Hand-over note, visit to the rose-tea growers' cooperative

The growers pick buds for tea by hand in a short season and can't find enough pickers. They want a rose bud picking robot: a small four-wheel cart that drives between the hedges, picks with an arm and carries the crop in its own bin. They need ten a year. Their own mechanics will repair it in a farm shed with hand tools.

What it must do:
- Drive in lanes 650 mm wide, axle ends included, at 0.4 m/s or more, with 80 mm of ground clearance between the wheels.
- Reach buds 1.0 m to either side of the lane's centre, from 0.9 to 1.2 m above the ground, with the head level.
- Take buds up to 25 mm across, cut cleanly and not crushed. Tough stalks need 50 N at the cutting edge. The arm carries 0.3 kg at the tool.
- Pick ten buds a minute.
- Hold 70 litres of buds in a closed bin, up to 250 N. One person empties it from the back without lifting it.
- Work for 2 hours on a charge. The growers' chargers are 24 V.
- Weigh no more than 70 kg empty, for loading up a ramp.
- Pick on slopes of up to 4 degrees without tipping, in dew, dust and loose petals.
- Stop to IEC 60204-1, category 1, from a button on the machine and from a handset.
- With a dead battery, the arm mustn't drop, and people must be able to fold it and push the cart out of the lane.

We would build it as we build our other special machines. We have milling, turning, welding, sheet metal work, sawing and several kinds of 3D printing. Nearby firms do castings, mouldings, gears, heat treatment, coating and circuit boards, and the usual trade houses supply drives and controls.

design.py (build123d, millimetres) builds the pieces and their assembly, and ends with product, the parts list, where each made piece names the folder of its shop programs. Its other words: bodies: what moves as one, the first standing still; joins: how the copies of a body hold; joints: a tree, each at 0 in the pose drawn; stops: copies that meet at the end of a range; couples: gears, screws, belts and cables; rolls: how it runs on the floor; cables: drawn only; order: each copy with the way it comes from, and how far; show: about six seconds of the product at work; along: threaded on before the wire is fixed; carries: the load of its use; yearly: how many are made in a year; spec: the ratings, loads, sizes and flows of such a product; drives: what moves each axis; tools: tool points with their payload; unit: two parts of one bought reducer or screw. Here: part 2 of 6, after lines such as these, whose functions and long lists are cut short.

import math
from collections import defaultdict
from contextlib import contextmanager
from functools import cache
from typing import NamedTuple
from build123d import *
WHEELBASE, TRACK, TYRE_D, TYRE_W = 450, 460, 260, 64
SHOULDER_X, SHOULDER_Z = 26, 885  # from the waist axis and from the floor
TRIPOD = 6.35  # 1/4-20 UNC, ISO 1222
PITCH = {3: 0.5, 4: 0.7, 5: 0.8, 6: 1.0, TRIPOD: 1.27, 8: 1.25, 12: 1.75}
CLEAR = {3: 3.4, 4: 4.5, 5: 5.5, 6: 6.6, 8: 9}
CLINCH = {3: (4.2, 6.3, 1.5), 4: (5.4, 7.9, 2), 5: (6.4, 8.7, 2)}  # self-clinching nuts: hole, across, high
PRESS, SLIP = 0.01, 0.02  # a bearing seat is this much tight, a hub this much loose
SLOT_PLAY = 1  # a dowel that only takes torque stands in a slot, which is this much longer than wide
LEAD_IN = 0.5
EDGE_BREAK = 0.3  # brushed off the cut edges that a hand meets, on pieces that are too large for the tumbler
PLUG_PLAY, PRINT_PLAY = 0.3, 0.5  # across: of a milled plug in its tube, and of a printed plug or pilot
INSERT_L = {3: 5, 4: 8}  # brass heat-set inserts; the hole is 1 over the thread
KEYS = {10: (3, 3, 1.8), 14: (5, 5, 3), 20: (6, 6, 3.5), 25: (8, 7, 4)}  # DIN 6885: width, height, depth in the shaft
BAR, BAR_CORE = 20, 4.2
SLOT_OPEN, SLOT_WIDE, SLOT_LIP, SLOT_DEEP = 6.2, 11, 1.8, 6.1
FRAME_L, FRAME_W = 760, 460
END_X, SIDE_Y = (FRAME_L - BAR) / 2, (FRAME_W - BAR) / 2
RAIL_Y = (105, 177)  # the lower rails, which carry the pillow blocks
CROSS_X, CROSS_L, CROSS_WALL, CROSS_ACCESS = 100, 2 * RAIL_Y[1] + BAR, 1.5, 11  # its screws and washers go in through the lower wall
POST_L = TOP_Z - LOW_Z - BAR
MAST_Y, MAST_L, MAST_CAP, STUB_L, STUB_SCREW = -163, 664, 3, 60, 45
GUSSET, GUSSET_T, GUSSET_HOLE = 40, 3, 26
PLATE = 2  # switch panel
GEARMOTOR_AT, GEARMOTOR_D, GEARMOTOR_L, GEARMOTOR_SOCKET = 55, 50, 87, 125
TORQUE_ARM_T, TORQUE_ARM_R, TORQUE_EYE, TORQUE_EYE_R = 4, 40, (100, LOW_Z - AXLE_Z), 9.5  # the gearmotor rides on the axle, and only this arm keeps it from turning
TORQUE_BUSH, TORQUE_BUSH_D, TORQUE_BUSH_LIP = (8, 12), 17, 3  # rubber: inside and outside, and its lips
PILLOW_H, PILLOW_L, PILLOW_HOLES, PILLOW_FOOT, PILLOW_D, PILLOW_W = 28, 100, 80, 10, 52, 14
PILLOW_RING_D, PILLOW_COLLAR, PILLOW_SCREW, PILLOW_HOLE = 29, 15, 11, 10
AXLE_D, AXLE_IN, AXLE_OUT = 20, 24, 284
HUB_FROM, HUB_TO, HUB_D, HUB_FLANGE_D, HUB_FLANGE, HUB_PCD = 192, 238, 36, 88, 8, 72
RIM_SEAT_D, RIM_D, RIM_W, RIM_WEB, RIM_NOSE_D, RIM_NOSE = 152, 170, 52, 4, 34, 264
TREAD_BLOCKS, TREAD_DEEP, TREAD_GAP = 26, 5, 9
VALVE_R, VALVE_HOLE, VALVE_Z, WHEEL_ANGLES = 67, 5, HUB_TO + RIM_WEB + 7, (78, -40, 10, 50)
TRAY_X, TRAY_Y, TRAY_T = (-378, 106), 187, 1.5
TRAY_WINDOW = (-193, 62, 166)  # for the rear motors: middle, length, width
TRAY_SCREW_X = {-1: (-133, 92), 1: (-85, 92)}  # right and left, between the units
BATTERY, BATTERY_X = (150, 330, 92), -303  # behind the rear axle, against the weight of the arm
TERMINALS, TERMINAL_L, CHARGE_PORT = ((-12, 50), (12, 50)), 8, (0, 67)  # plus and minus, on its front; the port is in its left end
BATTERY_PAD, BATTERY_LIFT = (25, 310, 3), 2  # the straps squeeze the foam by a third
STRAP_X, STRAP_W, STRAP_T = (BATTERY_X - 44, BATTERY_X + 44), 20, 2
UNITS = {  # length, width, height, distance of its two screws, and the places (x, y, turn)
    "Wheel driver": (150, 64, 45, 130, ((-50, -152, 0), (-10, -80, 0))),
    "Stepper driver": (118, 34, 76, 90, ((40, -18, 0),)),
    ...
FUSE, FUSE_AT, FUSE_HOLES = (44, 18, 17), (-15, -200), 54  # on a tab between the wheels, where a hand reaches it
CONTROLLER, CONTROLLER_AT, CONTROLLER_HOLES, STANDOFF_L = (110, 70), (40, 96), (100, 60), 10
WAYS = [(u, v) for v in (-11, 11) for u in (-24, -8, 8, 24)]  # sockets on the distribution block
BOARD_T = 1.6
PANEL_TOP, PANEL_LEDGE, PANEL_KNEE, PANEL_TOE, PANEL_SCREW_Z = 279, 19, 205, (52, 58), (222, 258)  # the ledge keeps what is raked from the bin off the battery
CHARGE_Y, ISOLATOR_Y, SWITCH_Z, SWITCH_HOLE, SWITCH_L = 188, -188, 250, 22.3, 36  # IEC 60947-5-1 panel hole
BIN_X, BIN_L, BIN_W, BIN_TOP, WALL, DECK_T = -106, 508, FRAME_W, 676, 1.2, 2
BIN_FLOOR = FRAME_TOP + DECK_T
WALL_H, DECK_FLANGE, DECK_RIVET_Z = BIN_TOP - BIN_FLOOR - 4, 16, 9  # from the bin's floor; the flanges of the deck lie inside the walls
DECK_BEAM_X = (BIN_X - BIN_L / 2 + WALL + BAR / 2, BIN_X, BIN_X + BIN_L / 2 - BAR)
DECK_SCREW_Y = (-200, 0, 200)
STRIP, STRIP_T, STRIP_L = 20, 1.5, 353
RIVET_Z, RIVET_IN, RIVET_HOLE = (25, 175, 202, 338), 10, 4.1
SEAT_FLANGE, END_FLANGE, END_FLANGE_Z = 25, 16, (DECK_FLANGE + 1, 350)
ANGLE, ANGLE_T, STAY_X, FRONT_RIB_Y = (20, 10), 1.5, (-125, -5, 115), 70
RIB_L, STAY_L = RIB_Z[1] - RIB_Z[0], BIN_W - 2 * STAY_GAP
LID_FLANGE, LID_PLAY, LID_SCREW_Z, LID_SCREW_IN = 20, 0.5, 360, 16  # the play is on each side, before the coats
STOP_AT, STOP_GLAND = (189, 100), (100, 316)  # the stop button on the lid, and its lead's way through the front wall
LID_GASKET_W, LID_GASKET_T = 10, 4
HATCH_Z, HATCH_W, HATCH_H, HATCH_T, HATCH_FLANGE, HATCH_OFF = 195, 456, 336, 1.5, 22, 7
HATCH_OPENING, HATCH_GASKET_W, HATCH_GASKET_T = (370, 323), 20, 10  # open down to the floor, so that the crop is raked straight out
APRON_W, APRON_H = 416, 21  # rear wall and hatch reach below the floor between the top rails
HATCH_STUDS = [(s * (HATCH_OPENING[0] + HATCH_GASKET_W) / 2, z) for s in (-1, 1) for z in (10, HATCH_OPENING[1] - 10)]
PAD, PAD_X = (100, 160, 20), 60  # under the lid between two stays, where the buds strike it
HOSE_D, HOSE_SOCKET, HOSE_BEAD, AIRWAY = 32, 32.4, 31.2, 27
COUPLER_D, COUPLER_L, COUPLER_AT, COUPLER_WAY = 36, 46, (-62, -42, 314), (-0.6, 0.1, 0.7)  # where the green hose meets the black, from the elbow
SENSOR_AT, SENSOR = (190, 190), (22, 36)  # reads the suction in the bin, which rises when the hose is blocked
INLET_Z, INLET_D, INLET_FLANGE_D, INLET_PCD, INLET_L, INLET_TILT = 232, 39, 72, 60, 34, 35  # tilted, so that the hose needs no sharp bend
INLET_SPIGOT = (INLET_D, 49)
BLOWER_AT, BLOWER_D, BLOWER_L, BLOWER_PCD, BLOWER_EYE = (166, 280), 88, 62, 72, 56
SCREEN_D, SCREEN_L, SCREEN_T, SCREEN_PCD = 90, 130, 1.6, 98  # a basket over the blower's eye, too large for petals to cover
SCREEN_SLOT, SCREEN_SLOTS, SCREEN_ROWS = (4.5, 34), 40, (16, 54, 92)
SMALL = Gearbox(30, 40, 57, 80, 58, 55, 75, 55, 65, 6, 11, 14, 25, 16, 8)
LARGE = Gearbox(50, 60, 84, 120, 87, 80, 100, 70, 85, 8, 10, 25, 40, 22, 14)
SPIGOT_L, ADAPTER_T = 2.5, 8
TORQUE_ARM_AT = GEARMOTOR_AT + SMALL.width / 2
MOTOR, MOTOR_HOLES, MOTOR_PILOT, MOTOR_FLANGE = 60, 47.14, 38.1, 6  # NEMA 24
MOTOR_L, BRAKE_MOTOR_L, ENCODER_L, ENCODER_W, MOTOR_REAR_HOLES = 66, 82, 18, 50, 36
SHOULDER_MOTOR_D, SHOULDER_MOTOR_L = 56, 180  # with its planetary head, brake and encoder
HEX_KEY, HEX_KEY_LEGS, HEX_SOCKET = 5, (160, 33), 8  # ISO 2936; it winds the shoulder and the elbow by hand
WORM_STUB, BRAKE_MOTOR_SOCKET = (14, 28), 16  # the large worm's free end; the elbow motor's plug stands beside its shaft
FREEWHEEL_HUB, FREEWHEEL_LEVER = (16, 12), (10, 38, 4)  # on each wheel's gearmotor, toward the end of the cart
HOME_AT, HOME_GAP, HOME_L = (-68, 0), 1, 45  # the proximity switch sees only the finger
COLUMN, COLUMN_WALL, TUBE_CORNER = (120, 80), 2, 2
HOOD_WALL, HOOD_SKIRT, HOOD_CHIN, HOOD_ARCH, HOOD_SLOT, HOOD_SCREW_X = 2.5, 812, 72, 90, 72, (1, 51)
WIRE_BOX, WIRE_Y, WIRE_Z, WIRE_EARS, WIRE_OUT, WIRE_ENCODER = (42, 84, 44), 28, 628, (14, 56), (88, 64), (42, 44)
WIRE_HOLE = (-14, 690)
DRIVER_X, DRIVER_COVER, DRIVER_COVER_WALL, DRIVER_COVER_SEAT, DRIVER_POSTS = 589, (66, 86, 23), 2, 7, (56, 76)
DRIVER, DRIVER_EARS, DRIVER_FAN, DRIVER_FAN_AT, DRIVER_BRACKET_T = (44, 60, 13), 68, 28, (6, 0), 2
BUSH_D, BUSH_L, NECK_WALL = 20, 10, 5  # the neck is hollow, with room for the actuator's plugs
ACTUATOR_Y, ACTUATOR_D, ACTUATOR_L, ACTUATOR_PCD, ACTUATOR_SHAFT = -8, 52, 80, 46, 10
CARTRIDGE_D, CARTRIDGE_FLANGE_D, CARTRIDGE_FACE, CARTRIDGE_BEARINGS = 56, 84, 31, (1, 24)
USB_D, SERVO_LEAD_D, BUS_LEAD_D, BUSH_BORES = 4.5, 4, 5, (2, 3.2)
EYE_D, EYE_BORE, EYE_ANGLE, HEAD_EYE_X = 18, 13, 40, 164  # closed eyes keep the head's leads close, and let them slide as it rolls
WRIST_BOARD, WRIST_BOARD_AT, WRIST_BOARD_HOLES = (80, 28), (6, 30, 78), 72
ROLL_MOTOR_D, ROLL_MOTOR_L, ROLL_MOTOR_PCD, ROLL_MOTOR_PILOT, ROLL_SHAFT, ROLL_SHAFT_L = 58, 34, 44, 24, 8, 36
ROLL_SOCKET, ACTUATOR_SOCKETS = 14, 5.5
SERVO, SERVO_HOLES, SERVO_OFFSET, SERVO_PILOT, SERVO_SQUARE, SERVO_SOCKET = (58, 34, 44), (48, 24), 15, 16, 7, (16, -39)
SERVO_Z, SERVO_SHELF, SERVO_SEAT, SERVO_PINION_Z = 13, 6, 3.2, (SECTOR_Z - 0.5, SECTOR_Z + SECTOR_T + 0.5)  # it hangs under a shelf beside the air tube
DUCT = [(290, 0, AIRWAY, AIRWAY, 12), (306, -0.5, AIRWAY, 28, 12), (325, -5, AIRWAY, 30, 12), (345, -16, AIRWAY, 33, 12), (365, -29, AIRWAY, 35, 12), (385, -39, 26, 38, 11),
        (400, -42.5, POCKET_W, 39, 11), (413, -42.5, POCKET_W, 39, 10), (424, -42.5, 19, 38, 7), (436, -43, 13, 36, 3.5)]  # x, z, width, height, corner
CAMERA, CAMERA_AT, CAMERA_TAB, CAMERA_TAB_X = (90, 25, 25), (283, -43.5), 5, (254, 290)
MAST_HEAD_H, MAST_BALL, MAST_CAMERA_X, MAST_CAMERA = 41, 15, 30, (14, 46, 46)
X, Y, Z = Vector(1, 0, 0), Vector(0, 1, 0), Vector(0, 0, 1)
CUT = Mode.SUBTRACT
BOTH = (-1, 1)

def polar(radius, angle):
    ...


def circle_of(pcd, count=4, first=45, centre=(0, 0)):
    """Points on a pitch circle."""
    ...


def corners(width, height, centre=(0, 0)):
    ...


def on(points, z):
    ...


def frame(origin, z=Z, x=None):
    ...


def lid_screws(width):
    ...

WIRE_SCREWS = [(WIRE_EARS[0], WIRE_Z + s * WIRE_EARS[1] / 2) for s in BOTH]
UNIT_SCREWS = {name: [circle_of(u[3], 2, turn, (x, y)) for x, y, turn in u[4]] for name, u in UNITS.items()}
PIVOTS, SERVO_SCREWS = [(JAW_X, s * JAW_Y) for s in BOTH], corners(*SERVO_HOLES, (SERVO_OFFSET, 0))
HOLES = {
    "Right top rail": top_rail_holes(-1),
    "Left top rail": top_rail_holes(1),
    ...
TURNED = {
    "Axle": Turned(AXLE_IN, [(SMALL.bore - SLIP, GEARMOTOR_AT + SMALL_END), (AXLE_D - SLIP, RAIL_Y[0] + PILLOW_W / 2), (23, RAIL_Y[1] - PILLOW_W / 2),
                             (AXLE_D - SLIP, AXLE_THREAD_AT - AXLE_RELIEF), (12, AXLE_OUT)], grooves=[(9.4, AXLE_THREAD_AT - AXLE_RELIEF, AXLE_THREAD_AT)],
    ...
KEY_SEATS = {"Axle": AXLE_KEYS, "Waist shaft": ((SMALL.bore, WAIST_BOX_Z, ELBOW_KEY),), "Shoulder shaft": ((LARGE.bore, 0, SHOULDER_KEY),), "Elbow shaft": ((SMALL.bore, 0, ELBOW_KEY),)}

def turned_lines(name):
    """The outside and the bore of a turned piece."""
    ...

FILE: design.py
# ---------------------------------------------------------------- Features, used inside a BuildPart
def block(xs, ys, zs, mode=Mode.ADD):
    with Locations((min(xs), min(ys), min(zs))):
        Box(*(abs(b - a) for a, b in (xs, ys, zs)), align=Align.MIN, mode=mode)


def span(size, middle=0):
    return middle - size / 2, middle + size / 2


def rod(d, start, way, length, mode=Mode.ADD, end_d=None):
    with Locations(frame(start, way)):
        if end_d is None:
            Cylinder(d / 2, length, align=(Align.CENTER, Align.CENTER, Align.MIN), mode=mode)
        else:
            Cone(d / 2, end_d / 2, length, align=(Align.CENTER, Align.CENTER, Align.MIN), mode=mode)


def slab(xs, ys, radius, start, end, plane=Plane.XY, mode=Mode.ADD):
    """A plate with round corners, from start to end along the plane's normal."""
    with BuildSketch(plane.offset(start)) as outline:
        with Locations((sum(xs) / 2, sum(ys) / 2)):
            RectangleRounded(abs(xs[1] - xs[0]), abs(ys[1] - ys[0]), radius)
    extrude(outline.sketch, end - start, dir=plane.z_dir, mode=mode)


def prism(points, start, end, plane=Plane.XY, radius=0, mode=Mode.ADD):
    with BuildSketch(plane.offset(start)) as outline:
        Polygon(*points, align=None)
        if radius:
            fillet(outline.vertices(), radius)
    extrude(outline.sketch, end - start, dir=plane.z_dir, mode=mode)


def spun(points, axis=Axis.Z, mode=Mode.ADD):
    """Revolves an outline of (radius, place along the axis)."""
    with BuildSketch(Plane.XZ) as outline:
        Polygon(*(p if axis == Axis.Z else p[::-1] for p in points), align=None)
    revolve(outline.sketch.faces(), axis, mode=mode)


def pierce(points, d, start, end, plane=Plane.XY, mode=CUT):
    """Round holes (or bosses) at points of a plane."""
    with BuildSketch(plane.offset(start)) as rounds:
        with Locations(*points):
            Circle(d / 2)
    extrude(rounds.sketch, end - start, dir=plane.z_dir, mode=mode)


def dowel_slot(at, dowel, start, end, plane=Plane.XY):
    """A slot along x, close on the dowel's flanks: the dowel goes in whatever its distance from the fit that locates the piece."""
    with BuildSketch(plane.offset(start)) as outline:
        with Locations(at):
            SlotCenterToCenter(SLOT_PLAY, dowel + SLIP)
    extrude(outline.sketch, end - start, dir=plane.z_dir, mode=CUT)


def core_size(thread):
    return round(thread - PITCH[thread] + 0.01, 1)


def drill(holes):
    for h in holes:
        rod(h.d, h.at, h.way, h.depth, CUT)
        if h.kind == "blind":
            core, deep = core_size(h.d), h.depth + 3 * PITCH[h.d]
            rod(core, h.at, h.way, deep, CUT)
            rod(core, Vector(h.at) + h.way * deep, h.way, 0.3 * core, CUT, 0)
        if h.sink:
            rod(h.sink, h.at, h.way, (h.sink - h.d) / 2, CUT, h.d)


def insert_holes(points, way, thread):
    """Seats for heat-set inserts, with room for the screw's tip behind them."""
    for p in points:
        rod(thread + 1, p, way, INSERT_L[thread] + 4, CUT)


def saddle(at, way, d, foot):
    """A slit ring on a post: a cable clicks into it, and is held short of its plug."""
    at, up = Vector(at), (Vector(at) - Vector(foot)).normalized()
    rod(5, foot, up, (at - Vector(foot)).length)
    rod(d + 4, at - way * 3, way, 6)
    rod(d, at - way * 4, way, 8, CUT)
    with Locations(frame(at, up, way)):
        Box(8, 0.8 * d, d + 2, align=(Align.CENTER, Align.CENTER, Align.MIN), mode=CUT)


def eye(at, foot):
    """A closed ring on a post, for leads that run along x; a plug passes through it."""
    at, foot = Vector(at), Vector(foot)
    rod(6, foot, (at - foot).normalized(), (at - foot).length)
    rod(EYE_D, at - X * 4, X, 8)
    rod(EYE_BORE, at - X * 4, X, 8, CUT)


def hose_bead(at, way):
    """A ridge in a socket that sits between the hose's ribs; it slopes both ways, so the hose goes in and comes out by hand."""
    rod(HOSE_SOCKET + 1, at, way, 5)
    rod(HOSE_SOCKET, at, way, 2, CUT, HOSE_BEAD)
    rod(HOSE_BEAD, at, way, 5, CUT)
    rod(HOSE_BEAD, Vector(at) + way * 3, way, 2, CUT, HOSE_SOCKET)


def turn(name):
    """A turned piece with its grooves, tapped ends, key seats and drilled holes."""
    outside, inside = turned_lines(name)
    spun(outside + inside[::-1])
    for d, start, end in TURNED[name].grooves:
        spun([(d / 2, start), (d, start), (d, end), (d / 2, end)], mode=CUT)
    for shaft, middle, length in KEY_SEATS.get(name, ()):
        width, height, depth = KEYS[shaft]
        with BuildSketch(Plane((0, shaft / 2 - depth, middle), x_dir=Z, z_dir=Y)) as seat:
            SlotOverall(length, width - 2 * PRESS)
        extrude(seat.sketch, height, dir=Y, mode=CUT)
    drill(TURNED[name].taps + HOLES.get(name, []))


def keyway_top(shaft):
    return shaft / 2 - KEYS[shaft][2] + KEYS[shaft][1] + 0.3


def keyway(shaft, start, end):
    block(span(KEYS[shaft][0]), (0, keyway_top(shaft)), (start, end), CUT)


def fold(points, thickness, start, end, plane):
    """Bent sheet along a middle line, with an inside radius of one thickness."""
    line = [Vector(*p) for p in points]
    ways = [(b - a).normalized() for a, b in zip(line, line[1:])]
    normals = [Z.cross(w) for w in ways]
    mitres = [normals[0], *((a + b) / (1 + a.dot(b)) for a, b in zip(normals, normals[1:])), normals[-1]]
    sides = {s: [p + m * s * thickness / 2 for p, m in zip(line, mitres)] for s in BOTH}
    with BuildSketch(plane.offset(start)) as section:
        Polygon(*sides[-1], *sides[1][::-1], align=None)
        for k, (a, b) in enumerate(zip(ways, ways[1:]), 1):
            for s in BOTH:
                fillet(section.vertices().sort_by_distance(sides[s][k])[0], thickness if s * a.cross(b).Z > 0 else 2 * thickness)
    extrude(section.sketch, end - start, dir=plane.z_dir)


def break_edges(part, thickness, size, longer=10):
    """Breaks the straight cut edges of a sheet that are longer than so much; size 0 leaves them as the laser does."""
    rims = [f for f in part.faces().filter_by(GeomType.PLANE) if any(math.isclose(e.length, thickness, abs_tol=0.001) for e in f.edges())]
    if size:
        chamfer([e for f in rims for e in f.edges().filter_by(GeomType.LINE) if e.length > longer], size)


def tangent(point, centre, radius, side):
    """Where a line from the point touches the circle."""
    dx, dy = point[0] - centre[0], point[1] - centre[1]
    touch = polar(radius, math.degrees(math.atan2(dy, dx) + side * math.acos(radius / math.hypot(dx, dy))))
    return centre[0] + touch[0], centre[1] + touch[1]


def lobe(points, centre, radius, start, end, plane=Plane.XY, corner=0):
    """A plate whose outline runs anticlockwise through the points and then round a circle."""
    a, b = tangent(points[-1], centre, radius, 1), tangent(points[0], centre, radius, -1)
    with BuildSketch(plane.offset(start)) as outline:
        with BuildLine():
            FilletPolyline(b, *points, a, radius=corner) if corner else Polyline(b, *points, a)
            TangentArc(a, b, tangent=Vector(*a) - Vector(*points[-1]))
        make_face()
    extrude(outline.sketch, end - start, dir=plane.z_dir)


@cache
def skin(rows, wall=0):
    """A smooth body through rounded sections; with a wall, the room inside it, which is open below."""
    rows = [tuple(u + (v - u) * k / n for u, v in zip(a, b)) for a, b in zip(rows, rows[1:]) for n in [math.ceil((b[0] - a[0]) / 24)] for k in range(n)] + [rows[-1]]
    with BuildPart() as body:
        for k, (z, x0, x1, width, corner) in enumerate(rows):
            below, above = rows[max(k - 1, 0)], rows[min(k + 1, len(rows) - 1)]
            lean = math.atan2((below[3] - above[3]) / 2, above[0] - below[0])
            inward, drop = wall * math.cos(lean), wall * max(math.sin(lean), 0)
            with BuildSketch(Plane.XY.offset(z - drop - (k == 0 and wall > 0))):
                with Locations(((x0 + x1) / 2, 0)):
                    RectangleRounded(x1 - x0 - 2 * inward, width - 2 * inward, corner - inward)
        loft()
    return body.part


@cache
def duct(wall=0):
    """The way of the air through the shut jaws, or the outside of a wall round it."""
    with BuildPart() as body:
        for x, z, width, height, corner in DUCT:
            with BuildSketch(Plane.YZ.offset(x)):
                with Locations((0, z)):
                    RectangleRounded(width + 2 * wall, height + 2 * wall, corner + wall)
        loft()
    return body.part


def teeth(module, count, angles, backlash):
    """Edges of involute teeth (20 degrees) at the angles given, anticlockwise, from root to root."""
    pitch = module * count / 2
    base, root, tip = pitch * math.cos(math.radians(20)), pitch - 1.25 * module, pitch + module
    involute = lambda r: math.tan(math.acos(base / r)) - math.acos(base / r)
    half = lambda r: math.degrees((math.pi * module - backlash) / (4 * pitch) + involute(pitch) - involute(max(r, base)))
    flank, edges = (max(base, root), (max(base, root) + tip) / 2, tip), []
    for a in angles:
        for s in BOTH:
            side = [Edge.make_line(polar(root, a + s * half(root)), polar(base, a + s * half(root)))] if base > root else []
            side.append(Edge.make_three_point_arc(*(polar(r, a + s * half(r)) for r in flank)))
            side.append(Edge.make_three_point_arc(*(polar(root, a + s * t) for t in (half(root), half(root) / 2 + 90 / count, 180 / count))))
            edges += side
        edges.append(Edge.make_three_point_arc(*(polar(tip, a + s * half(tip)) for s in (-1, 0, 1))))
    return edges


def gap_point(module, count, angle):
    return polar(module * (count / 2 - 1.25), angle)


def gear(module, count, first, backlash, start, end, mode=Mode.ADD):
    with BuildSketch(Plane.XY.offset(start)) as outline:
        make_face(teeth(module, count, [first + 360 * k / count for k in range(count)], backlash))
    extrude(outline.sketch, end - start, dir=Z, mode=mode)


SIDE = Plane.XZ  # x and z as they are; its normal points to -y
END = Plane.YZ  # y and z as they are; its normal points to +x


# ================================================================ Frame
def bar_outline():
    """The section of the slotted profile."""
    h, root = BAR / 2, SLOT_WIDE / 2 - 2.7
    half = [(h - 0.4, h - 0.4), (h - 1.2, h), (SLOT_OPEN / 2, h), (SLOT_OPEN / 2, h - SLOT_LIP), (SLOT_WIDE / 2, h - SLOT_LIP), (SLOT_WIDE / 2, h - SLOT_DEEP + 2.7), (root, h - SLOT_DEEP)]
    side = half + [(-u, v) for u, v in half[:0:-1]]
    return [(u * c - v * s, u * s + v * c) for c, s in ((1, 0), (0, 1), (-1, 0), (0, -1)) for u, v in side]


BARS = {  # axis, from, to
    "Right top rail": ("X", *span(FRAME_L)), "Left top rail": ("X", *span(FRAME_L)), "Lower rail": ("X", *span(FRAME_L - 2 * BAR)), "Front beam": ("Y", *span(FRAME_W)), "Rear beam": ("Y", *span(FRAME_W)),
    "Deck beam": ("Y", *span(FRAME_W - 2 * BAR)), "Post": ("Z", 0, POST_L), "Mast": ("Z", 0, MAST_L), "Mast stub": ("Z", 0, STUB_L),
}
OPEN_ENDED = ("Right top rail", "Left top rail", "Front beam", "Rear beam")  # a hand meets their sawn ends


@cache
def bar(name):
    axis, start, end = BARS[name]
    plane = {"X": Plane.YZ, "Y": Plane.ZX, "Z": Plane.XY}[axis]
    with BuildPart() as part:
        prism(bar_outline(), start, end, plane)
        if name in OPEN_ENDED:
            chamfer([e for f in part.faces().filter_by(plane) for e in f.edges()], EDGE_BREAK)
        pierce([(0, 0)], BAR_CORE, start, end, plane)
        drill(HOLES[name])
    return part.part


def make_right_top_rail():
    return bar("Right top rail")


def make_left_top_rail():
    return bar("Left top rail")


def make_lower_rail():
    return bar("Lower rail")


def make_front_beam():
    return bar("Front beam")


def make_rear_beam():
    return bar("Rear beam")


@cache
def make_cross_beam():
    with BuildPart() as part:
        slab(span(BAR), span(BAR), CROSS_WALL, *span(CROSS_L), SIDE)
        block(span(BAR - 2 * CROSS_WALL), span(CROSS_L), span(BAR - 2 * CROSS_WALL), CUT)
        chamfer([e for f in part.faces().filter_by(SIDE) for e in f.edges()], EDGE_BREAK)
        drill(HOLES["Cross beam"])
    return part.part


def make_deck_beam():
    return bar("Deck beam")


def make_post():
    return bar("Post")


def make_mast():
    return bar("Mast")


def make_mast_stub():
    return bar("Mast stub")


@cache
def make_t_nut():
    """Sliding nut for slot 6. z = 0 is the profile's face, and the slot runs along x."""
    half = [(2.9, -0.6), (2.9, -SLOT_LIP), (4.9, -SLOT_LIP), (4.9, -3.6), (3.3, -5.2)]
    with BuildPart() as part:
        prism(half + [(-u, v) for u, v in half[::-1]], -5, 5, END)
        rod(5, (0, 0, 0), -Z, SLOT_DEEP, CUT)
    return part.part


@cache
def make_gusset():
    with BuildPart() as part:
        prism([(0, 0), (GUSSET, 0), (GUSSET, GUSSET_T), (GUSSET_T, GUSSET), (0, GUSSET)], *span(BAR), SIDE)
        block((GUSSET_T, GUSSET), span(BAR - 4), (GUSSET_T, GUSSET), CUT)
        rod(CLEAR[5], (GUSSET_HOLE, 0, 0), Z, GUSSET_T, CUT)
        rod(CLEAR[5], (0, 0, GUSSET_HOLE), X, GUSSET_T, CUT)
    return part.part


@cache
def make_switch_panel(edge=EDGE_BREAK):
    """x = 0 lies on the back of the frame. It comes off on four screws, and the battery slides out behind it."""
    ledge = PANEL_TOP - PLATE / 2
    with BuildPart() as part:
        fold([(PANEL_LEDGE, ledge), (-PLATE / 2, ledge), (-PLATE / 2, PANEL_KNEE), (-PANEL_TOE[0], PANEL_KNEE - PANEL_TOE[1])], PLATE, *span(FRAME_W), SIDE)
        for s in BOTH:
            block((-PLATE, PANEL_LEDGE), (s * APRON_W / 2, s * FRAME_W / 2), (PANEL_TOP - 3 * PLATE, PANEL_TOP), CUT)
        pierce([(s * SIDE_Y, z) for s in BOTH for z in PANEL_SCREW_Z], CLEAR[5], -PLATE, 0, END)
        pierce([(y, SWITCH_Z) for y in (CHARGE_Y, ISOLATOR_Y)], SWITCH_HOLE, -PLATE, 0, END)
        break_edges(part, PLATE, edge)
    return part.part


@cache
def make_mast_cap():
    with BuildPart() as part:
        slab(span(BAR), span(BAR), 1.5, 0, MAST_CAP)
        pierce([(0, 0)], CLEAR[5], 0, MAST_CAP)
    return part.part


# ================================================================ Wheel drives; z runs outward along the axle, y up
@cache
def make_torque_arm():
    """Flat, with its ring on the gearmotor's spigot and its eye at +x."""
    reach, lean = math.hypot(*TORQUE_EYE), math.degrees(math.atan2(*TORQUE_EYE[::-1]))
    turn = math.degrees(math.acos((TORQUE_ARM_R - TORQUE_EYE_R) / reach))
    flanks = [(Vector(*polar(TORQUE_ARM_R, lean + s * turn)), Vector(*TORQUE_EYE) + polar(TORQUE_EYE_R, lean + s * turn)) for s in BOTH]
    with BuildPart() as part:
        with BuildSketch():
            with BuildLine():
                for flank in flanks:
                    Line(*flank)
                ThreePointArc(flanks[0][0], polar(TORQUE_ARM_R, lean + 180), flanks[1][0])
                ThreePointArc(flanks[0][1], polar(reach + TORQUE_EYE_R, lean), flanks[1][1])
            make_face()
        extrude(amount=TORQUE_ARM_T, dir=Z)
        pierce([(0, 0)], SMALL.spigot + 0.3, 0, TORQUE_ARM_T)
        pierce([TORQUE_EYE], TORQUE_BUSH[1], 0, TORQUE_ARM_T)
        drill(HOLES["Torque arm"])
    return part.part


@cache
def make_torque_bush():
    """z = 0 is the inner face of the arm."""
    (bore, seat), lip, t = (d / 2 for d in TORQUE_BUSH), TORQUE_BUSH_D / 2, TORQUE_ARM_T
    with BuildPart() as part:
        spun([(bore, -TORQUE_BUSH_LIP), (seat, -TORQUE_BUSH_LIP), (seat + 0.8, 0), (seat, 0), (seat, t), (lip, t), (lip, t + TORQUE_BUSH_LIP), (bore, t + TORQUE_BUSH_LIP)])
    return part.part


@cache
def make_torque_bush_sleeve():
    collar, rail = TORQUE_ARM_T + TORQUE_BUSH_LIP, RAIL_Y[0] - BAR / 2 - TORQUE_ARM_AT
    with BuildPart() as part:
        rod(TORQUE_BUSH[0], (0, 0, -TORQUE_BUSH_LIP), Z, TORQUE_BUSH_LIP + collar)
        rod(TORQUE_BUSH_D, (0, 0, collar), Z, rail - collar)
        pierce([(0, 0)], 5.3, -TORQUE_BUSH_LIP, rail)
    return part.part


@cache
def make_axle():
    with BuildPart() as part:
        turn("Axle")
    return part.part


@cache
def make_wheel_hub():
    with BuildPart() as part:
        turn("Wheel hub")
        keyway(AXLE_D, HUB_FROM, HUB_TO)
    return part.part


def race(d, width, more=0.0):
    """The parting between two rings of a bearing, with the track that keeps them together."""
    return [(d / 2 + more, -width / 2), (d / 2 + more, -width / 5), (d / 2 + more + width / 8, 0), (d / 2 + more, width / 5), (d / 2 + more, width / 2)]


@cache
def make_pillow_block():
    with BuildPart() as part:
        block(span(PILLOW_L), (PILLOW_H - PILLOW_FOOT, PILLOW_H), span(BAR))
        block(span(PILLOW_D), (0, PILLOW_H), span(PILLOW_W))
        rod(PILLOW_D, (0, 0, -PILLOW_W / 2), Z, PILLOW_W)
        spun([(0, -PILLOW_W / 2), *race(PILLOW_RING_D, PILLOW_W, 0.03), (0, PILLOW_W / 2)], mode=CUT)
        pierce([(s * PILLOW_HOLES / 2, 0) for s in BOTH], PILLOW_HOLE, -PILLOW_H, 0, SIDE)
    return part.part


@cache
def make_pillow_ring():
    with BuildPart() as part:
        spun([(AXLE_D / 2, -PILLOW_W / 2), *race(PILLOW_RING_D, PILLOW_W), (PILLOW_RING_D / 2, PILLOW_COLLAR), (AXLE_D / 2, PILLOW_COLLAR)])
        rod(4, (0, 0, PILLOW_SCREW), -Y, AXLE_D, CUT)
    return part.part


@cache
def make_rim():
    seat, lip, inner, outer = RIM_SEAT_D / 2, RIM_D / 2, (TRACK - RIM_W) / 2, (TRACK + RIM_W) / 2
    face, dish = HUB_TO + RIM_WEB, HUB_FLANGE_D / 2 + 4
    with BuildPart() as part:
        spun([(AXLE_D / 2 + 0.1, HUB_TO), (dish, HUB_TO), (seat - 12, face + 3), (seat - 3, face + 3), (seat - 3, inner - 3), (lip, inner - 3), (lip, inner), (seat, inner),
              (seat, outer), (lip, outer), (lip, outer + 3), (seat - 2, outer + 3), (seat - 5, face + 7), (seat - 13, face + 7), (dish, face), (RIM_NOSE_D / 2 + 4, face),
              (RIM_NOSE_D / 2, face + 4), (RIM_NOSE_D / 2 - 2, RIM_NOSE), (6.5, RIM_NOSE), (6.5, RIM_NOSE - 5), (AXLE_D / 2 + 0.1, RIM_NOSE - 5)])
        pierce(circle_of(HUB_PCD), CLEAR[6], HUB_TO, face)
        pierce([(VALVE_R, 0)], VALVE_HOLE, VALVE_Z - RIM_WEB, VALVE_Z)
    return part.part


@cache
def make_tyre():
    """A ribbed crown with a row of lugs on each shoulder."""
    seat, lip, r, w = RIM_SEAT_D / 2, RIM_D / 2, TYRE_D / 2, TYRE_W / 2
    with BuildPart() as part:
        with BuildSketch(Plane.XZ):
            with BuildLine():
                Polyline((lip, RIM_W / 2), (seat, RIM_W / 2), (seat, -RIM_W / 2), (lip, -RIM_W / 2))
                for s in BOTH:
                    ThreePointArc((lip, s * RIM_W / 2), (r - 27, s * w), (r - 8, s * (w - 7)))
                ThreePointArc((r - 8, 7 - w), (r, 0), (r - 8, w - 7))
            make_face()
            with Locations((r - 31, 0)):
                Ellipse(20, w - 7, mode=CUT)
        revolve(axis=Axis.Z)
        for s in BOTH:
            with BuildSketch(Plane.XY.offset(s * 6)):
                with PolarLocations(r, TREAD_BLOCKS, s * 90 / TREAD_BLOCKS):
                    Rectangle(4 * TREAD_DEEP, TREAD_GAP)
            extrude(amount=s * w, mode=CUT)
    return part.part


@cache
def make_valve():
    with BuildPart() as part:
        spun([(0, 4), (3.8, 4), (3.8, 0), (VALVE_HOLE / 2, 0), (VALVE_HOLE / 2, -RIM_WEB), (3.8, -RIM_WEB), (3, -RIM_WEB - 3), (0, -RIM_WEB - 3)])
        rod(6, (0, 0, 3.2), (Z - X * 1.2).normalized(), 20)
    return part.part


# ================================================================ Bought drives: the output runs along z, the worm along y
def socket(at, out, d=12):
    """A round keyed socket that stands 4 out of a bought unit."""
    rod(d, Vector(at) - out * 2, out, 6)
    rod(d - 3, Vector(at) + out * 1, out, 3, CUT)
    rod(1.5, Vector(at) + Vector(out.Y, out.Z, out.X) * (d / 2 - 1.5), out, 4)


def gearbox_case(g):
    end = g.width / 2 + SPIGOT_L
    slab((-g.nose, g.back), span(g.length), 12, *span(g.width - 2))
    rod(g.face, (0, 0, -g.width / 2), Z, g.width)
    rod(g.spigot - SLIP, (0, 0, -end), Z, 2 * end)
    rod(g.width * 0.6, (g.centres, g.length / 2, 0), Y, g.flange - g.length / 2)
    for s in BOTH:
        rod(g.spigot - 8, (0, 0, s * end), -Z * s, 1, CUT)
        pierce(circle_of(g.pcd), g.thread, s * g.width / 2, s * (g.width / 2 - g.tap))
    rod(g.sleeve + 0.06, (0, 0, -end), Z, 2 * end, CUT)
    rod(2 * g.centres - g.worm + 2, (0, 0, -g.worm / 2 - 0.05), Z, g.worm + 0.1, CUT)


def gearbox_with_adapter(g):
    gearbox_case(g)
    slab(span(MOTOR, g.centres), span(MOTOR), 5, -g.flange, ADAPTER_T - g.flange, SIDE)
    pierce(corners(MOTOR_HOLES, MOTOR_HOLES, (g.centres, 0)), 4, -g.flange, ADAPTER_T - g.flange, SIDE)
    rod(MOTOR_PILOT + 0.05, (g.centres, g.flange, 0), -Y, 3, CUT)
    rod(g.worm + 0.06, (g.centres, g.flange, 0), -Y, g.flange + g.length / 2 - 8, CUT)
    rod(g.worm + 4.1, (g.centres, g.length / 2 - 3.95, 0), -Y, 4.1, CUT)


def worm_wheel(g):
    end = g.width / 2 + SPIGOT_L
    with BuildPart() as part:
        rod(g.sleeve, (0, 0, -end), Z, 2 * end)
        rod(2 * g.centres - g.worm - 1, (0, 0, -g.worm / 2), Z, g.worm)
        rod(g.bore, (0, 0, -end), Z, 2 * end, CUT)
        keyway(g.bore, -end, end)
    return part.part


def flat(d, start, end, mode=CUT):
    """The flat of a motor's shaft, 0.5 deep toward -y."""
    block(span(d), (-d / 2, 0.5 - d / 2), (start, end), mode)


def key_socket(mouth, way):
    """The hexagon in a shaft's end that takes the hand key; way is its sense along z."""
    hexagon(HEX_KEY + 0.05, *sorted((mouth, mouth + way * HEX_SOCKET)), CUT)

def worm(g, stub=None):
    """z = 0 is the motor's face, and z points into the gearbox."""
    with BuildPart() as part:
        if stub:
            rod(stub[0], (0, 0, g.flange), Z, g.length / 2 + stub[1])
            key_socket(g.flange + g.length / 2 + stub[1], -1)
        rod(g.worm, (0, 0, 3.5), Z, g.flange + g.length / 2 - 12)
        rod(g.worm + 4, (0, 0, g.flange - g.length / 2 + 4), Z, 4)
        rod(g.input, (0, 0, 0), Z, 24, CUT)
        flat(g.input, 3.5, 24, Mode.ADD)
    return part.part


@cache
def make_gearmotor():
    with BuildPart() as part:
        gearbox_case(SMALL)
        rod(GEARMOTOR_D - 1, (SMALL.centres, SMALL.flange - 6, 0), Y, GEARMOTOR_L + 6)
        socket((SMALL.centres + GEARMOTOR_D / 2, GEARMOTOR_SOCKET, 0), X)
        width, length, thick = FREEWHEEL_LEVER  # a quarter turn frees the output; drawn engaged and as part of the case
        rod(FREEWHEEL_HUB[0], (-SMALL.nose, 0, 0), -X, FREEWHEEL_HUB[1])
        slab((-length, 0), span(width), 4, -SMALL.nose - FREEWHEEL_HUB[1], thick - SMALL.nose - FREEWHEEL_HUB[1], END)
    return part.part


@cache
def make_small_gearbox():
    with BuildPart() as part:
        gearbox_with_adapter(SMALL)
    return part.part


@cache
def make_large_gearbox():
    with BuildPart() as part:
        gearbox_with_adapter(LARGE)
        rod(WORM_STUB[0] + 0.06, (LARGE.centres, 0, 0), -Y, LARGE.length / 2, CUT)
        for x in HOOD_SCREW_X:
            rod(5, (SHOULDER_X - x, -LARGE.length / 2, 0), Y, 10, CUT)
    return part.part


@cache
def make_small_worm_wheel():
    return worm_wheel(SMALL)


@cache
def make_large_worm_wheel():
    return worm_wheel(LARGE)


@cache
def make_small_worm():
    return worm(SMALL)


@cache
def make_large_worm():
    return worm(LARGE, WORM_STUB)


def motor_face(shaft):
    """Pilot and screw holes of a NEMA 24 face at z = 0, and the room for the rotor behind it."""
    rod(MOTOR_PILOT, (0, 0, 0), Z, 1.6)
    pierce(corners(MOTOR_HOLES, MOTOR_HOLES), CLEAR[4], -MOTOR_FLANGE, 0)
    rod(shaft + 0.06, (0, 0, 2), -Z, MOTOR_L - 4, CUT)
    rod(31, (0, 0, -11.95), -Z, 40.1, CUT)


def stepper(length, aside=0):
    """z = 0 is its face; the body lies behind it. If the plug stands aside, the shaft runs through to the back."""
    with BuildPart() as part:
        slab(span(MOTOR), span(MOTOR), 5, -length, 0)
        for x, y in corners(MOTOR, MOTOR):
            slab(span(23, x), span(23, y), 4, -length, -MOTOR_FLANGE, mode=CUT)
        rod(ENCODER_W, (0, 0, -length), -Z, ENCODER_L)
        socket((aside, 0, -length - ENCODER_L), -Z)
        if aside:
            rod(SMALL.input + 0.06, (0, 0, 0), -Z, length + ENCODER_L, CUT)
        pierce(circle_of(MOTOR_REAR_HOLES, 2, 90), 4, -length - ENCODER_L, 8 - length - ENCODER_L)
        motor_face(SMALL.input)
    return part.part


@cache
def make_stepper():
    return stepper(MOTOR_L)


@cache
def make_brake_stepper():
    return stepper(BRAKE_MOTOR_L, BRAKE_MOTOR_SOCKET)


@cache
def make_shoulder_motor():
    with BuildPart() as part:
        slab(span(MOTOR), span(MOTOR), 5, -MOTOR_FLANGE, 0)
        rod(SHOULDER_MOTOR_D, (0, 0, 0), -Z, SHOULDER_MOTOR_L)
        socket((0, 0, -SHOULDER_MOTOR_L), -Z)
        motor_face(LARGE.input)
    return part.part


@cache
def make_rotor(shaft, tail=0):
    with BuildPart() as part:
        rod(shaft, (0, 0, 7 - MOTOR_L), Z, MOTOR_L + 14)
        rod(30, (0, 0, -12), -Z, 40)
        flat(shaft, 3, 21)
        if tail:
            rod(shaft, (0, 0, 0), -Z, tail)
            key_socket(-tail, 1)
    return part.part


def actuator_room(d):
    rod(d + 0.06, (0, 0, 3), -Z, 12, CUT)
    rod(26, (0, 0, -8.95), -Z, 12.1, CUT)


@cache
def make_wrist_actuator():
    with BuildPart() as part:
        rod(ACTUATOR_D, (0, 0, 0), -Z, ACTUATOR_L)
        chamfer(part.edges().sort_by(Axis.Z)[0], 2)
        rod(CARTRIDGE_D, (0, 0, 0), -Z, 10)
        rod(33.95, (0, 0, 0), Z, 2)
        rod(12, (0, 0, -ACTUATOR_L), Z, 2, CUT)
        for s in BOTH:
            socket((s * ACTUATOR_SOCKETS, 1 - CARTRIDGE_D / 2, -5), -Y, 9.5)
        pierce(circle_of(ACTUATOR_PCD), 4, -10, 0)
        actuator_room(ACTUATOR_SHAFT)
    return part.part


@cache
def make_wrist_actuator_shaft():
    width, height, depth = KEYS[ACTUATOR_SHAFT]
    with BuildPart() as part:
        rod(25, (0, 0, -9), -Z, 12)
        rod(ACTUATOR_SHAFT, (0, 0, -9), Z, 35)
        block(span(width), (0, ACTUATOR_SHAFT / 2 - depth + height), (8, 24))
    return part.part


@cache
def make_roll_motor():
    with BuildPart() as part:
        rod(ROLL_MOTOR_D, (0, 0, 0), -Z, ROLL_MOTOR_L)
        chamfer(part.edges().sort_by(Axis.Z)[0], 2)
        rod(ROLL_MOTOR_PILOT - SLIP, (0, 0, 0), Z, 2)
        socket((0, ROLL_SOCKET, -ROLL_MOTOR_L), -Z, 9.5)
        pierce(circle_of(ROLL_MOTOR_PCD), 3, -8, 0)
        actuator_room(ROLL_SHAFT)
    return part.part


@cache
def make_roll_motor_shaft():
    with BuildPart() as part:
        rod(25, (0, 0, -9), -Z, 12)
        rod(ROLL_SHAFT, (0, 0, -9), Z, ROLL_SHAFT_L + 9)
        flat(ROLL_SHAFT, 12, ROLL_SHAFT_L)
    return part.part


@cache
def make_servo():
    """Output up; z = 0 is its mounting face."""
    with BuildPart() as part:
        slab(span(SERVO[0], SERVO_OFFSET), span(SERVO[1]), 3, -SERVO[2], 0)
        rod(SERVO_PILOT - SLIP, (0, 0, 0), Z, SERVO_SHELF - 2)
        rod(8, (SERVO_SOCKET[0], SERVO[1] / 2, SERVO_SOCKET[1]), -Y, 3, CUT)
        pierce(SERVO_SCREWS, 3, -7, 0)
        rod(10.06, (0, 0, -9), Z, 9 + SERVO_SHELF, CUT)
        rod(21, (0, 0, -8.95), -Z, 12.1, CUT)
    return part.part


@cache
def make_servo_output():
    seat, end = SERVO_PINION_Z[0] - SERVO_Z, SERVO_PINION_Z[1] - SERVO_Z - 0.3
    with BuildPart() as part:
        rod(20, (0, 0, -9), -Z, 12)
        rod(10, (0, 0, -9), Z, 9 + seat)
        slab(span(SERVO_SQUARE - SLIP), span(SERVO_SQUARE - SLIP), 1, seat, end)
        rod(4, (0, 0, end), -Z, 10, CUT)
    return part.part


# ================================================================ Tray and electrics
@cache
def make_tray(edge=EDGE_BREAK):
    with BuildPart() as part:
        slab(TRAY_X, span(2 * TRAY_Y), 8, 0, TRAY_T)
        slab(span(FUSE_HOLES + 20, FUSE_AT[0]), (FUSE_AT[1] - 12, 0), 6, 0, TRAY_T)
        slab(span(TRAY_WINDOW[1], TRAY_WINDOW[0]), span(TRAY_WINDOW[2]), 6, 0, TRAY_T, mode=CUT)
        pierce([(x, s * RAIL_Y[1]) for s in BOTH for x in TRAY_SCREW_X[s] + STRAP_X], CLEAR[5], 0, TRAY_T)
        pierce([p for pairs in UNIT_SCREWS.values() for pair in pairs for p in pair], CLEAR[4], 0, TRAY_T)
        drill(HOLES["Tray"])
        break_edges(part, TRAY_T, edge)
    return part.part


@cache
def make_battery_strap():
    side, top = (BATTERY[1] + STRAP_T) / 2 + 0.5, BATTERY_LIFT + BATTERY[2] + STRAP_T / 2
    with BuildPart() as part:
        fold([(-TRAY_Y, STRAP_T / 2), (-side, STRAP_T / 2), (-side, top), (side, top), (side, STRAP_T / 2), (TRAY_Y, STRAP_T / 2)], STRAP_T, *span(STRAP_W), END)
        pierce([(0, s * RAIL_Y[1]) for s in BOTH], CLEAR[5], 0, STRAP_T)
    return part.part


@cache
def make_battery_pad():
    with BuildPart() as part:
        slab(span(BATTERY_PAD[0]), span(BATTERY_PAD[1]), 4, 0, BATTERY_PAD[2])
    return part.part


@cache
def make_battery():
    with BuildPart() as part:
        slab(span(BATTERY[1]), (0, BATTERY[2]), 5, *span(BATTERY[0]), END)
        pierce(TERMINALS, 12, BATTERY[0] / 2, BATTERY[0] / 2 + TERMINAL_L, END, Mode.ADD)
        pierce([CHARGE_PORT], 12, -BATTERY[1] / 2, 3 - BATTERY[1] / 2, SIDE)
    return part.part


def unit(name, fins=0, legs=0):
    """A bought electrical unit that stands on two tapped holes."""
    length, width, height, holes, _ = UNITS[name]
    with BuildPart() as part:
        slab(span(length), span(width), 3, 0, height)
        if legs:
            block(span(holes - 12), span(width), (0, legs), CUT)
        for k in range(fins):
            block(span(length - 30), span(width / fins / 2, (k + 0.5) * width / fins - width / 2), (height - 8, height), CUT)
        for s in BOTH:  # sockets
            block(span(10, s * (length / 2 - 8)), span(width - 12), (height - 5, height), CUT)
        pierce(circle_of(holes, 2, 0), 4, 0, 10)
    return part.part


@cache
def make_wheel_driver():
    return unit("Wheel driver", fins=7, legs=24)


@cache
def make_stepper_driver():
    return unit("Stepper driver", fins=4)


@cache
def make_servo_driver():
    return unit("Servo driver", fins=4)


@cache
def make_computer():
    return unit("Computer", fins=9)


@cache
def make_converter():
    return unit("Converter", fins=7)


@cache
def make_distribution_block():
    length, width, height = UNITS["Distribution block"][:3]
    with BuildPart() as part:
        add(unit("Distribution block"))
        pierce(WAYS, 10, height - 5, height)
        slab(span(length - 20), (6, height - 6), 3, -width / 2, -width / 2 - 3, SIDE)  # the lid over the fuses
    return part.part


@cache
def make_contactor():
    return unit("Contactor")


@cache
def make_precharge_resistor():
    return unit("Precharge resistor")


@cache
def make_precharge_relay():
    return unit("Precharge relay")


@cache
def make_precharge_fuse():
    return unit("Precharge fuse")


@cache
def make_safety_controller():
    return unit("Safety controller")


@cache
def make_fuse_holder():
    with BuildPart() as part:
        slab(span(FUSE_HOLES + 10), span(FUSE[1]), 4, 0, 3)
        slab(span(FUSE[0]), span(FUSE[1]), 2, 0, FUSE[2])
        pierce(circle_of(FUSE_HOLES, 2, 0), CLEAR[4], 0, 3)
    return part.part


@cache
def make_controller_board():
    with BuildPart() as part:
        slab(span(CONTROLLER[0]), span(CONTROLLER[1]), 3, 0, BOARD_T)
        pierce(corners(*CONTROLLER_HOLES), 3.2, 0, BOARD_T)
    return part.part


@cache
def make_wrist_board():
    with BuildPart() as part:
        slab(span(WRIST_BOARD[0]), span(WRIST_BOARD[1]), 2, 0, BOARD_T)
        pierce(circle_of(WRIST_BOARD_HOLES, 2, 0), 3.2, 0, BOARD_T)
    return part.part


def panel_switch_body():
    rod(30, (0, 0, 0), Z, 6)
    rod(22, (0, 0, 0), -Z, 14)
    rod(19, (0, 0, -14), -Z, SWITCH_L - 14)


@cache
def make_stop_button():
    with BuildPart() as part:
        panel_switch_body()
        spun([(0, 6), (9, 6), (9, 15), (20, 17), (20, 23), (14, 28), (0, 30)])
    return part.part


@cache
def make_isolator():
    with BuildPart() as part:
        panel_switch_body()
        rod(24, (0, 0, 6), Z, 8)
        slab(span(44), span(9), 4, 14, 28)
    return part.part


@cache
def make_charge_socket():
    with BuildPart() as part:
        panel_switch_body()
        rod(26, (0, 0, 6), Z, 5)  # its cap
    return part.part


@cache
def make_switch_nut():
    with BuildPart() as part:
        with BuildSketch():
            RegularPolygon(14, 6, major_radius=False)
            Circle(11, mode=CUT)
        extrude(amount=5)
    return part.part


@cache
def make_lead_gland():
    with BuildPart() as part:
        spun([(2.5, -8), (6, -8), (6, 5.5), (8.4, 5.5), (8.4, 16), (6, 22), (2.5, 22)])
        hexagon(15, 0, 3.5)
        pierce([(0, 0)], 5, 0, 3.5)
    return part.part


@cache
def make_gland_nut():
    with BuildPart() as part:
        hexagon(17, 0, 4)
        pierce([(0, 0)], 12, 0, 4)
    return part.part


@cache
def make_home_switch():
    with BuildPart() as part:
        rod(8, (0, 0, 0), -Z, HOME_L)
    return part.part


@cache
def make_grommet(size):
    """z = 0 is the outside of the wall."""
    bore, hole, lip = size / 2 - 3, size / 2, size / 2 + 1.5
    with BuildPart() as part:
        spun([(bore, 2), (lip + 1, 2), (lip + 1, 0), (hole, 0), (hole, -COLUMN_WALL), (lip, -COLUMN_WALL), (hole - 0.5, -COLUMN_WALL - 2.5), (bore, -COLUMN_WALL - 2.5)])
    return part.part


@cache
def make_cable_gland():
    """A split rubber bush that grips both cables where they leave the wrist; drawn as it sits, squeezed."""
    with BuildPart() as part:
        spun([(0, 0), (BUSH_D / 2, 0), (BUSH_D / 2, 1 - BUSH_L), (BUSH_D / 2 - 1, -BUSH_L), (0, -BUSH_L)])
        for s, d in zip(BOTH, (USB_D, BUS_LEAD_D)):
            pierce([(-s * BUSH_BORES[0], s * BUSH_BORES[1])], d, -BUSH_L, 0)
    return part.part


@cache
def make_wire_encoder():
    """Draw-wire encoder; x = 0 lies on the column's front."""
    near = WIRE_Y - WIRE_BOX[1] / 2
    with BuildPart() as part:
        slab((0, WIRE_BOX[0]), span(WIRE_BOX[2], WIRE_Z), 4, *span(WIRE_BOX[1], -WIRE_Y), SIDE)
        slab(span(24, WIRE_EARS[0]), span(WIRE_EARS[1] + 10, WIRE_Z), 4, 0, 3, END)
        rod(WIRE_ENCODER[0] - 2, (WIRE_BOX[0] / 2 + 1, near, WIRE_Z), -Y, WIRE_ENCODER[1])
        rod(24, (WIRE_BOX[0] / 2 + 1, near - WIRE_ENCODER[1], WIRE_Z), Y, 2, CUT)
        socket((WIRE_BOX[0] / 2 + 1, WIRE_HOLE[0] - 12, WIRE_Z + WIRE_ENCODER[0] / 2 - 1), Z, 9.5)
        rod(9, (WIRE_OUT[0] - COLUMN[0] / 2, WIRE_OUT[1], WIRE_Z), Z, WIRE_BOX[2] / 2 + 8)
        pierce(WIRE_SCREWS, CLEAR[4], 0, 3, END)
    return part.part


@cache
def make_elbow_driver():
    """z = 0 lies on its bracket; its fan stands on top."""
    with BuildPart() as part:
        slab(span(DRIVER[0]), span(DRIVER[1]), 2, 0, DRIVER[2])
        slab(span(16), span(DRIVER_EARS + 8), 3, 0, 3)
        pierce(circle_of(DRIVER_EARS, 2, 90), CLEAR[3], 0, 3)
        rod(DRIVER_FAN, (*DRIVER_FAN_AT, DRIVER[2]), Z, DRIVER_COVER[2] - DRIVER[2] - DRIVER_COVER_WALL - 0.5)
        pierce(circle_of(DRIVER_FAN * 0.62, 7, 0, DRIVER_FAN_AT), 6, DRIVER[2] + 3, DRIVER_COVER[2])
    return part.part


@cache
def make_depth_camera():
    """Looks down, along -z."""
    with BuildPart() as part:
        with BuildSketch(Plane.XY.offset(-CAMERA[2] / 2)):
            SlotOverall(CAMERA[0], CAMERA[1])
        extrude(amount=CAMERA[2])
        fillet(part.edges().group_by(Axis.Z)[-1], 5)
        with BuildSketch(Plane.XY.offset(-CAMERA[2] / 2)):
            SlotOverall(CAMERA[0] - 6, CAMERA[1] - 6)
        extrude(amount=1.5, mode=CUT)
        rod(TRIPOD, (0, CAMERA[1] / 2, 0), -Y, 7, CUT)
    return part.part


@cache
def make_camera_window():
    with BuildPart() as part:
        with BuildSketch(Plane.XY.offset(-CAMERA[2] / 2)):
            SlotOverall(CAMERA[0] - 6, CAMERA[1] - 6)
        extrude(amount=1.5)
        pierce([(x, 0) for x in (-32, -17, 11, 32)], 9, -CAMERA[2] / 2, 0.6 - CAMERA[2] / 2)
    return part.part


@cache
def make_ball_head_foot():
    with BuildPart() as part:
        spun([(0, -10), (2.5, -10), (2.5, 0), (13, 0), (13, 5), (8, 8), (8, MAST_HEAD_H - 14), (4, MAST_HEAD_H - 12), (4, MAST_HEAD_H), (0, MAST_HEAD_H)])
        with Locations((0, 0, MAST_HEAD_H)):
            Sphere(MAST_BALL / 2)
    return part.part


@cache
def make_ball_head():
    with BuildPart() as part:
        slab(span(20), span(20), 6, -10, 10)
        rod(8, (0, 0, 0), -X, 18)
        rod(18, (-16, 0, 0), -X, 7)
        rod(12, (0, 0, 0), X, MAST_CAMERA_X)
        rod(TRIPOD, (MAST_CAMERA_X, 0, 0), X, 6)
        Sphere(MAST_BALL / 2, mode=CUT)
        rod(10, (0, 0, 0), -Z, 10, CUT)
    return part.part


@cache
def make_mast_camera():
    with BuildPart() as part:
        slab(span(MAST_CAMERA[1]), span(MAST_CAMERA[2]), 8, 0, MAST_CAMERA[0], END)
        rod(16, (MAST_CAMERA[0], 0, 0), X, 6)
        rod(TRIPOD, (0, 0, 0), X, 8, CUT)
    return part.part


# ================================================================ Bin; a wall has x along it, z up from the deck, and its outside at y = 0
@cache
def make_deck():
    """A pan with a smooth floor, open at the back; z = 0 is the floor."""
    length, width, t = BIN_L - 2 * WALL, BIN_W - 2 * WALL, DECK_T
    with BuildPart() as part:
        side, front = (width - t) / 2, (length - t) / 2
        fold([(-side, DECK_FLANGE), (-side, -t / 2), (side, -t / 2), (side, DECK_FLANGE)], t, -length / 2, length / 2 - 3 * t, END)
        fold([(0, -t / 2), (front, -t / 2), (front, DECK_FLANGE)], t, *span(width - 6 * t), SIDE)
        pierce([(x - BIN_X, y) for x in DECK_BEAM_X for y in DECK_SCREW_Y], CLEAR[5], -t, 0)
        pierce([(0, DECK_RIVET_Z)], RIVET_HOLE, *span(width), SIDE)
    return part.part


def wall(width, inset, seat):
    """A wall that is narrower than the bin by inset at each side, with its top folded in over the length seat."""
    t = WALL
    block(span(width - 2 * inset), (0, t), (-DECK_T, WALL_H - 2 * t))
    fold([(t / 2, LID_SCREW_Z), (t / 2, WALL_H - t / 2), (SEAT_FLANGE, WALL_H - t / 2)], t, *span(seat), END)
    pierce([(s * (width / 2 - RIVET_IN), z) for s in BOTH for z in RIVET_Z], RIVET_HOLE, -t, 0, SIDE)
    pierce(lid_screws(width), CLINCH[4][0], -t, 0, SIDE)


def end_wall():
    wall(BIN_W, WALL, BIN_W - 2 * SEAT_FLANGE - 1)


@cache
def make_side_wall(edge=EDGE_BREAK):
    t, end = WALL, BIN_L / 2 - 1.5 * WALL
    with BuildPart() as part:
        wall(BIN_L, 3 * t, BIN_L - 9 * t)
        for s in BOTH:
            fold([(s * (end - 3 * t), t / 2), (s * end, t / 2), (s * end, END_FLANGE)], t, *END_FLANGE_Z, Plane.XY)
        pierce([(RIVET_IN, z) for z in RIVET_Z], RIVET_HOLE, *span(BIN_L), END)
        pierce([(0, DECK_RIVET_Z)], RIVET_HOLE, -t, 0, SIDE)
        break_edges(part, WALL, edge, longer=SEAT_FLANGE)
    return part.part


def angle_bar(name, length):
    """Stock angle along z, with its long leg on x."""
    (long, short), t = ANGLE, ANGLE_T
    with BuildPart() as part:
        prism([(0, 0), (long, 0), (long, t), (t, t), (t, short), (0, short)], *span(length))
        drill(HOLES[name])
    return part.part


@cache
def make_rib():
    return angle_bar("Rib", RIB_L)


@cache
def make_stay():
    return angle_bar("Stay", STAY_L)


INLET_SCREWS, BLOWER_SCREWS, SCREEN_SCREWS = circle_of(INLET_PCD, 3, 90, (0, INLET_Z)), circle_of(BLOWER_PCD, 3, 90, BLOWER_AT), circle_of(SCREEN_PCD, 2, 90, BLOWER_AT)


@cache
def make_front_wall():
    with BuildPart() as part:
        end_wall()
        slab(span(INLET_SPIGOT[0] + PRINT_PLAY), span(INLET_SPIGOT[1] + PRINT_PLAY, INLET_Z), INLET_D / 2, -WALL, 0, SIDE, CUT)
        pierce(INLET_SCREWS + SCREEN_SCREWS, CLEAR[3], -WALL, 0, SIDE)
        pierce([BLOWER_AT], BLOWER_EYE, -WALL, 0, SIDE)
        pierce(BLOWER_SCREWS, CLEAR[4], -WALL, 0, SIDE)
        pierce([STOP_GLAND, SENSOR_AT], 12.2, -WALL, 0, SIDE)
    return part.part


@cache
def make_rear_wall():
    """Its apron lies on the deck beam, and gives the hatch's gasket a seat under the opening."""
    with BuildPart() as part:
        end_wall()
        block(span(APRON_W), (0, WALL), (-APRON_H, 0))
        slab(span(HATCH_OPENING[0]), (0, HATCH_OPENING[1]), 5, -WALL, 0, SIDE, CUT)
        pierce(HATCH_STUDS, 5, -WALL, 0, SIDE)
    return part.part


@cache
def make_corner_strip():
    with BuildPart() as part:
        prism([(0, 0), (STRIP, 0), (STRIP, STRIP_T), (STRIP_T, STRIP_T), (STRIP_T, STRIP), (0, STRIP)], 0, STRIP_L)
        drill(HOLES["Corner strip"])
    return part.part


@cache
def make_lid(edge=EDGE_BREAK):
    """z = 0 is its top."""
    with BuildPart() as part:
        for size, other, plane in ((BIN_L, BIN_W, SIDE), (BIN_W, BIN_L, END)):
            side = (size + WALL) / 2 + LID_PLAY
            fold([(-side, -LID_FLANGE), (-side, -WALL / 2), (side, -WALL / 2), (side, -LID_FLANGE)], WALL, *span(other - 4 * WALL), plane)
        drop = BIN_TOP - BIN_FLOOR
        pierce([(x, z - drop) for x, z in lid_screws(BIN_L)], CLEAR[4], *span(BIN_W + 4 * WALL), SIDE)
        pierce([(y, z - drop) for y, z in lid_screws(BIN_W)], CLEAR[4], *span(BIN_L + 4 * WALL), END)
        pierce([STOP_AT], SWITCH_HOLE, -WALL, 0)
        break_edges(part, WALL, edge)
    return part.part


@cache
def make_lid_gasket():
    with BuildPart() as part:
        slab(span(BIN_L - 0.5), span(BIN_W - 0.5), 1, 0, LID_GASKET_T)
        bars = [(x, x + LID_GASKET_W) for x in (-BIN_L / 2, *STAY_X, BIN_L / 2 - LID_GASKET_W)]  # the lid lies on the stays too
        for (_, start), (end, _) in zip(bars, bars[1:]):
            slab((start, end), span(BIN_W - 2 * LID_GASKET_W), 4, 0, LID_GASKET_T, mode=CUT)
    return part.part


@cache
def make_hatch(edge=EDGE_BREAK):
    """y = 0 is the bin's floor, and z = 0 the face toward the bin; its flanges point away from it."""
    t, top, foot = HATCH_T, HATCH_Z + (HATCH_H - HATCH_T) / 2, HATCH_T / 2 - APRON_H
    with BuildPart() as part:
        side = (HATCH_W - t) / 2
        fold([(-side, HATCH_FLANGE), (-side, t / 2), (side, t / 2), (side, HATCH_FLANGE)], t, *span(HATCH_H - 6 * t, -HATCH_Z), SIDE)
        fold([(HATCH_Z, t / 2), (top, t / 2), (top, HATCH_FLANGE)], t, *span(HATCH_W - 6 * t), END)
        fold([(foot, HATCH_FLANGE / 2), (foot, t / 2), (HATCH_Z, t / 2)], t, *span(APRON_W), END)
        pierce(HATCH_STUDS, CLEAR[6], 0, t)
        break_edges(part, HATCH_T, edge)
    return part.part


@cache
def make_hatch_gasket():
    (width, height), rim = HATCH_OPENING, HATCH_GASKET_W
    with BuildPart() as part:
        slab(span(width + 2 * rim), (2 - rim, height + rim), 10, 0, HATCH_GASKET_T)
        slab(span(width), (0, height), 5, 0, HATCH_GASKET_T, mode=CUT)
        pierce(HATCH_STUDS, 10, 0, HATCH_GASKET_T)
    return part.part


@cache
def make_pad():
    with BuildPart() as part:
        slab(span(PAD[0]), span(PAD[1]), 15, 0, PAD[2])
    return part.part


@cache
def make_screen():
    """z = 0 lies on the inside of the wall."""
    r, t, ears = SCREEN_D / 2, SCREEN_T, circle_of(SCREEN_PCD, 2, 90)
    with BuildPart() as part:
        spun([(r - t, 0), (r + 2, 0), (r + 2, 2), (r, 4), (r, SCREEN_L), (0, SCREEN_L), (0, SCREEN_L - t), (r - t, SCREEN_L - t)])
        for z in SCREEN_ROWS:
            with BuildSketch(Plane.XY.offset(z)):
                with PolarLocations(r, SCREEN_SLOTS):
                    Rectangle(4 * t, SCREEN_SLOT[0])
            extrude(amount=SCREEN_SLOT[1], mode=CUT)
        pierce(ears, 10, 0, 11, mode=Mode.ADD)
        insert_holes(on(ears, 0), Z, 3)
    return part.part


@cache
def make_blower():
    """Draws through its face at z = 0 and blows out downward."""
    with BuildPart() as part:
        rod(BLOWER_D, (0, 0, 0), Z, 36)
        rod(52, (0, 0, 36), Z, BLOWER_L - 36)
        socket((0, -26, BLOWER_L - 12), -Y)
        rod(32, (-24, 0, 19), -Y, 58)
        rod(BLOWER_EYE, (0, 0, 0), Z, 32, CUT)
        rod(27, (-24, 0, 19), -Y, 58, CUT)
        pierce(circle_of(BLOWER_PCD, 3, 90), 4, 0, 7)
    return part.part


@cache
def make_inlet():
    """Takes the hose at the bin. z = 0 lies on the inside of the wall, and z points into the bin."""
    way = Vector(0, *polar(1, 90 - INLET_TILT))
    with BuildPart() as part:
        rod(INLET_D, (0, 0, 0), way, INLET_L + 4)
        split(bisect_by=Plane.XY)
        rod(INLET_FLANGE_D, (0, 0, 0), Z, 11)
        slab(span(INLET_SPIGOT[0]), span(INLET_SPIGOT[1]), INLET_D / 2 - 0.2, -2, 0)
        rod(HOSE_SOCKET, way * -INLET_L, way, 2 * INLET_L, CUT)
        rod(AIRWAY, way * INLET_L, way, 4, CUT, HOSE_SOCKET - 2)
        hose_bead(way * 18, way)
        insert_holes(on(circle_of(INLET_PCD, 3, 90), 0), Z, 3)
    return part.part


@cache
def make_hose_coupler():
    """Both hoses pull out of it, and each can then be rodded from end to end."""
    with BuildPart() as part:
        pierce([(0, 0)], COUPLER_D, *span(COUPLER_L), mode=Mode.ADD)
        chamfer(part.edges().filter_by(GeomType.CIRCLE), LEAD_IN)
        for s in BOTH:
            rod(HOSE_SOCKET, Z * s, Z * s, COUPLER_L, CUT)
            hose_bead(Z * s * (COUPLER_L / 2 - 9), Z * s)
        pierce([(0, 0)], AIRWAY, *span(COUPLER_L))
    return part.part
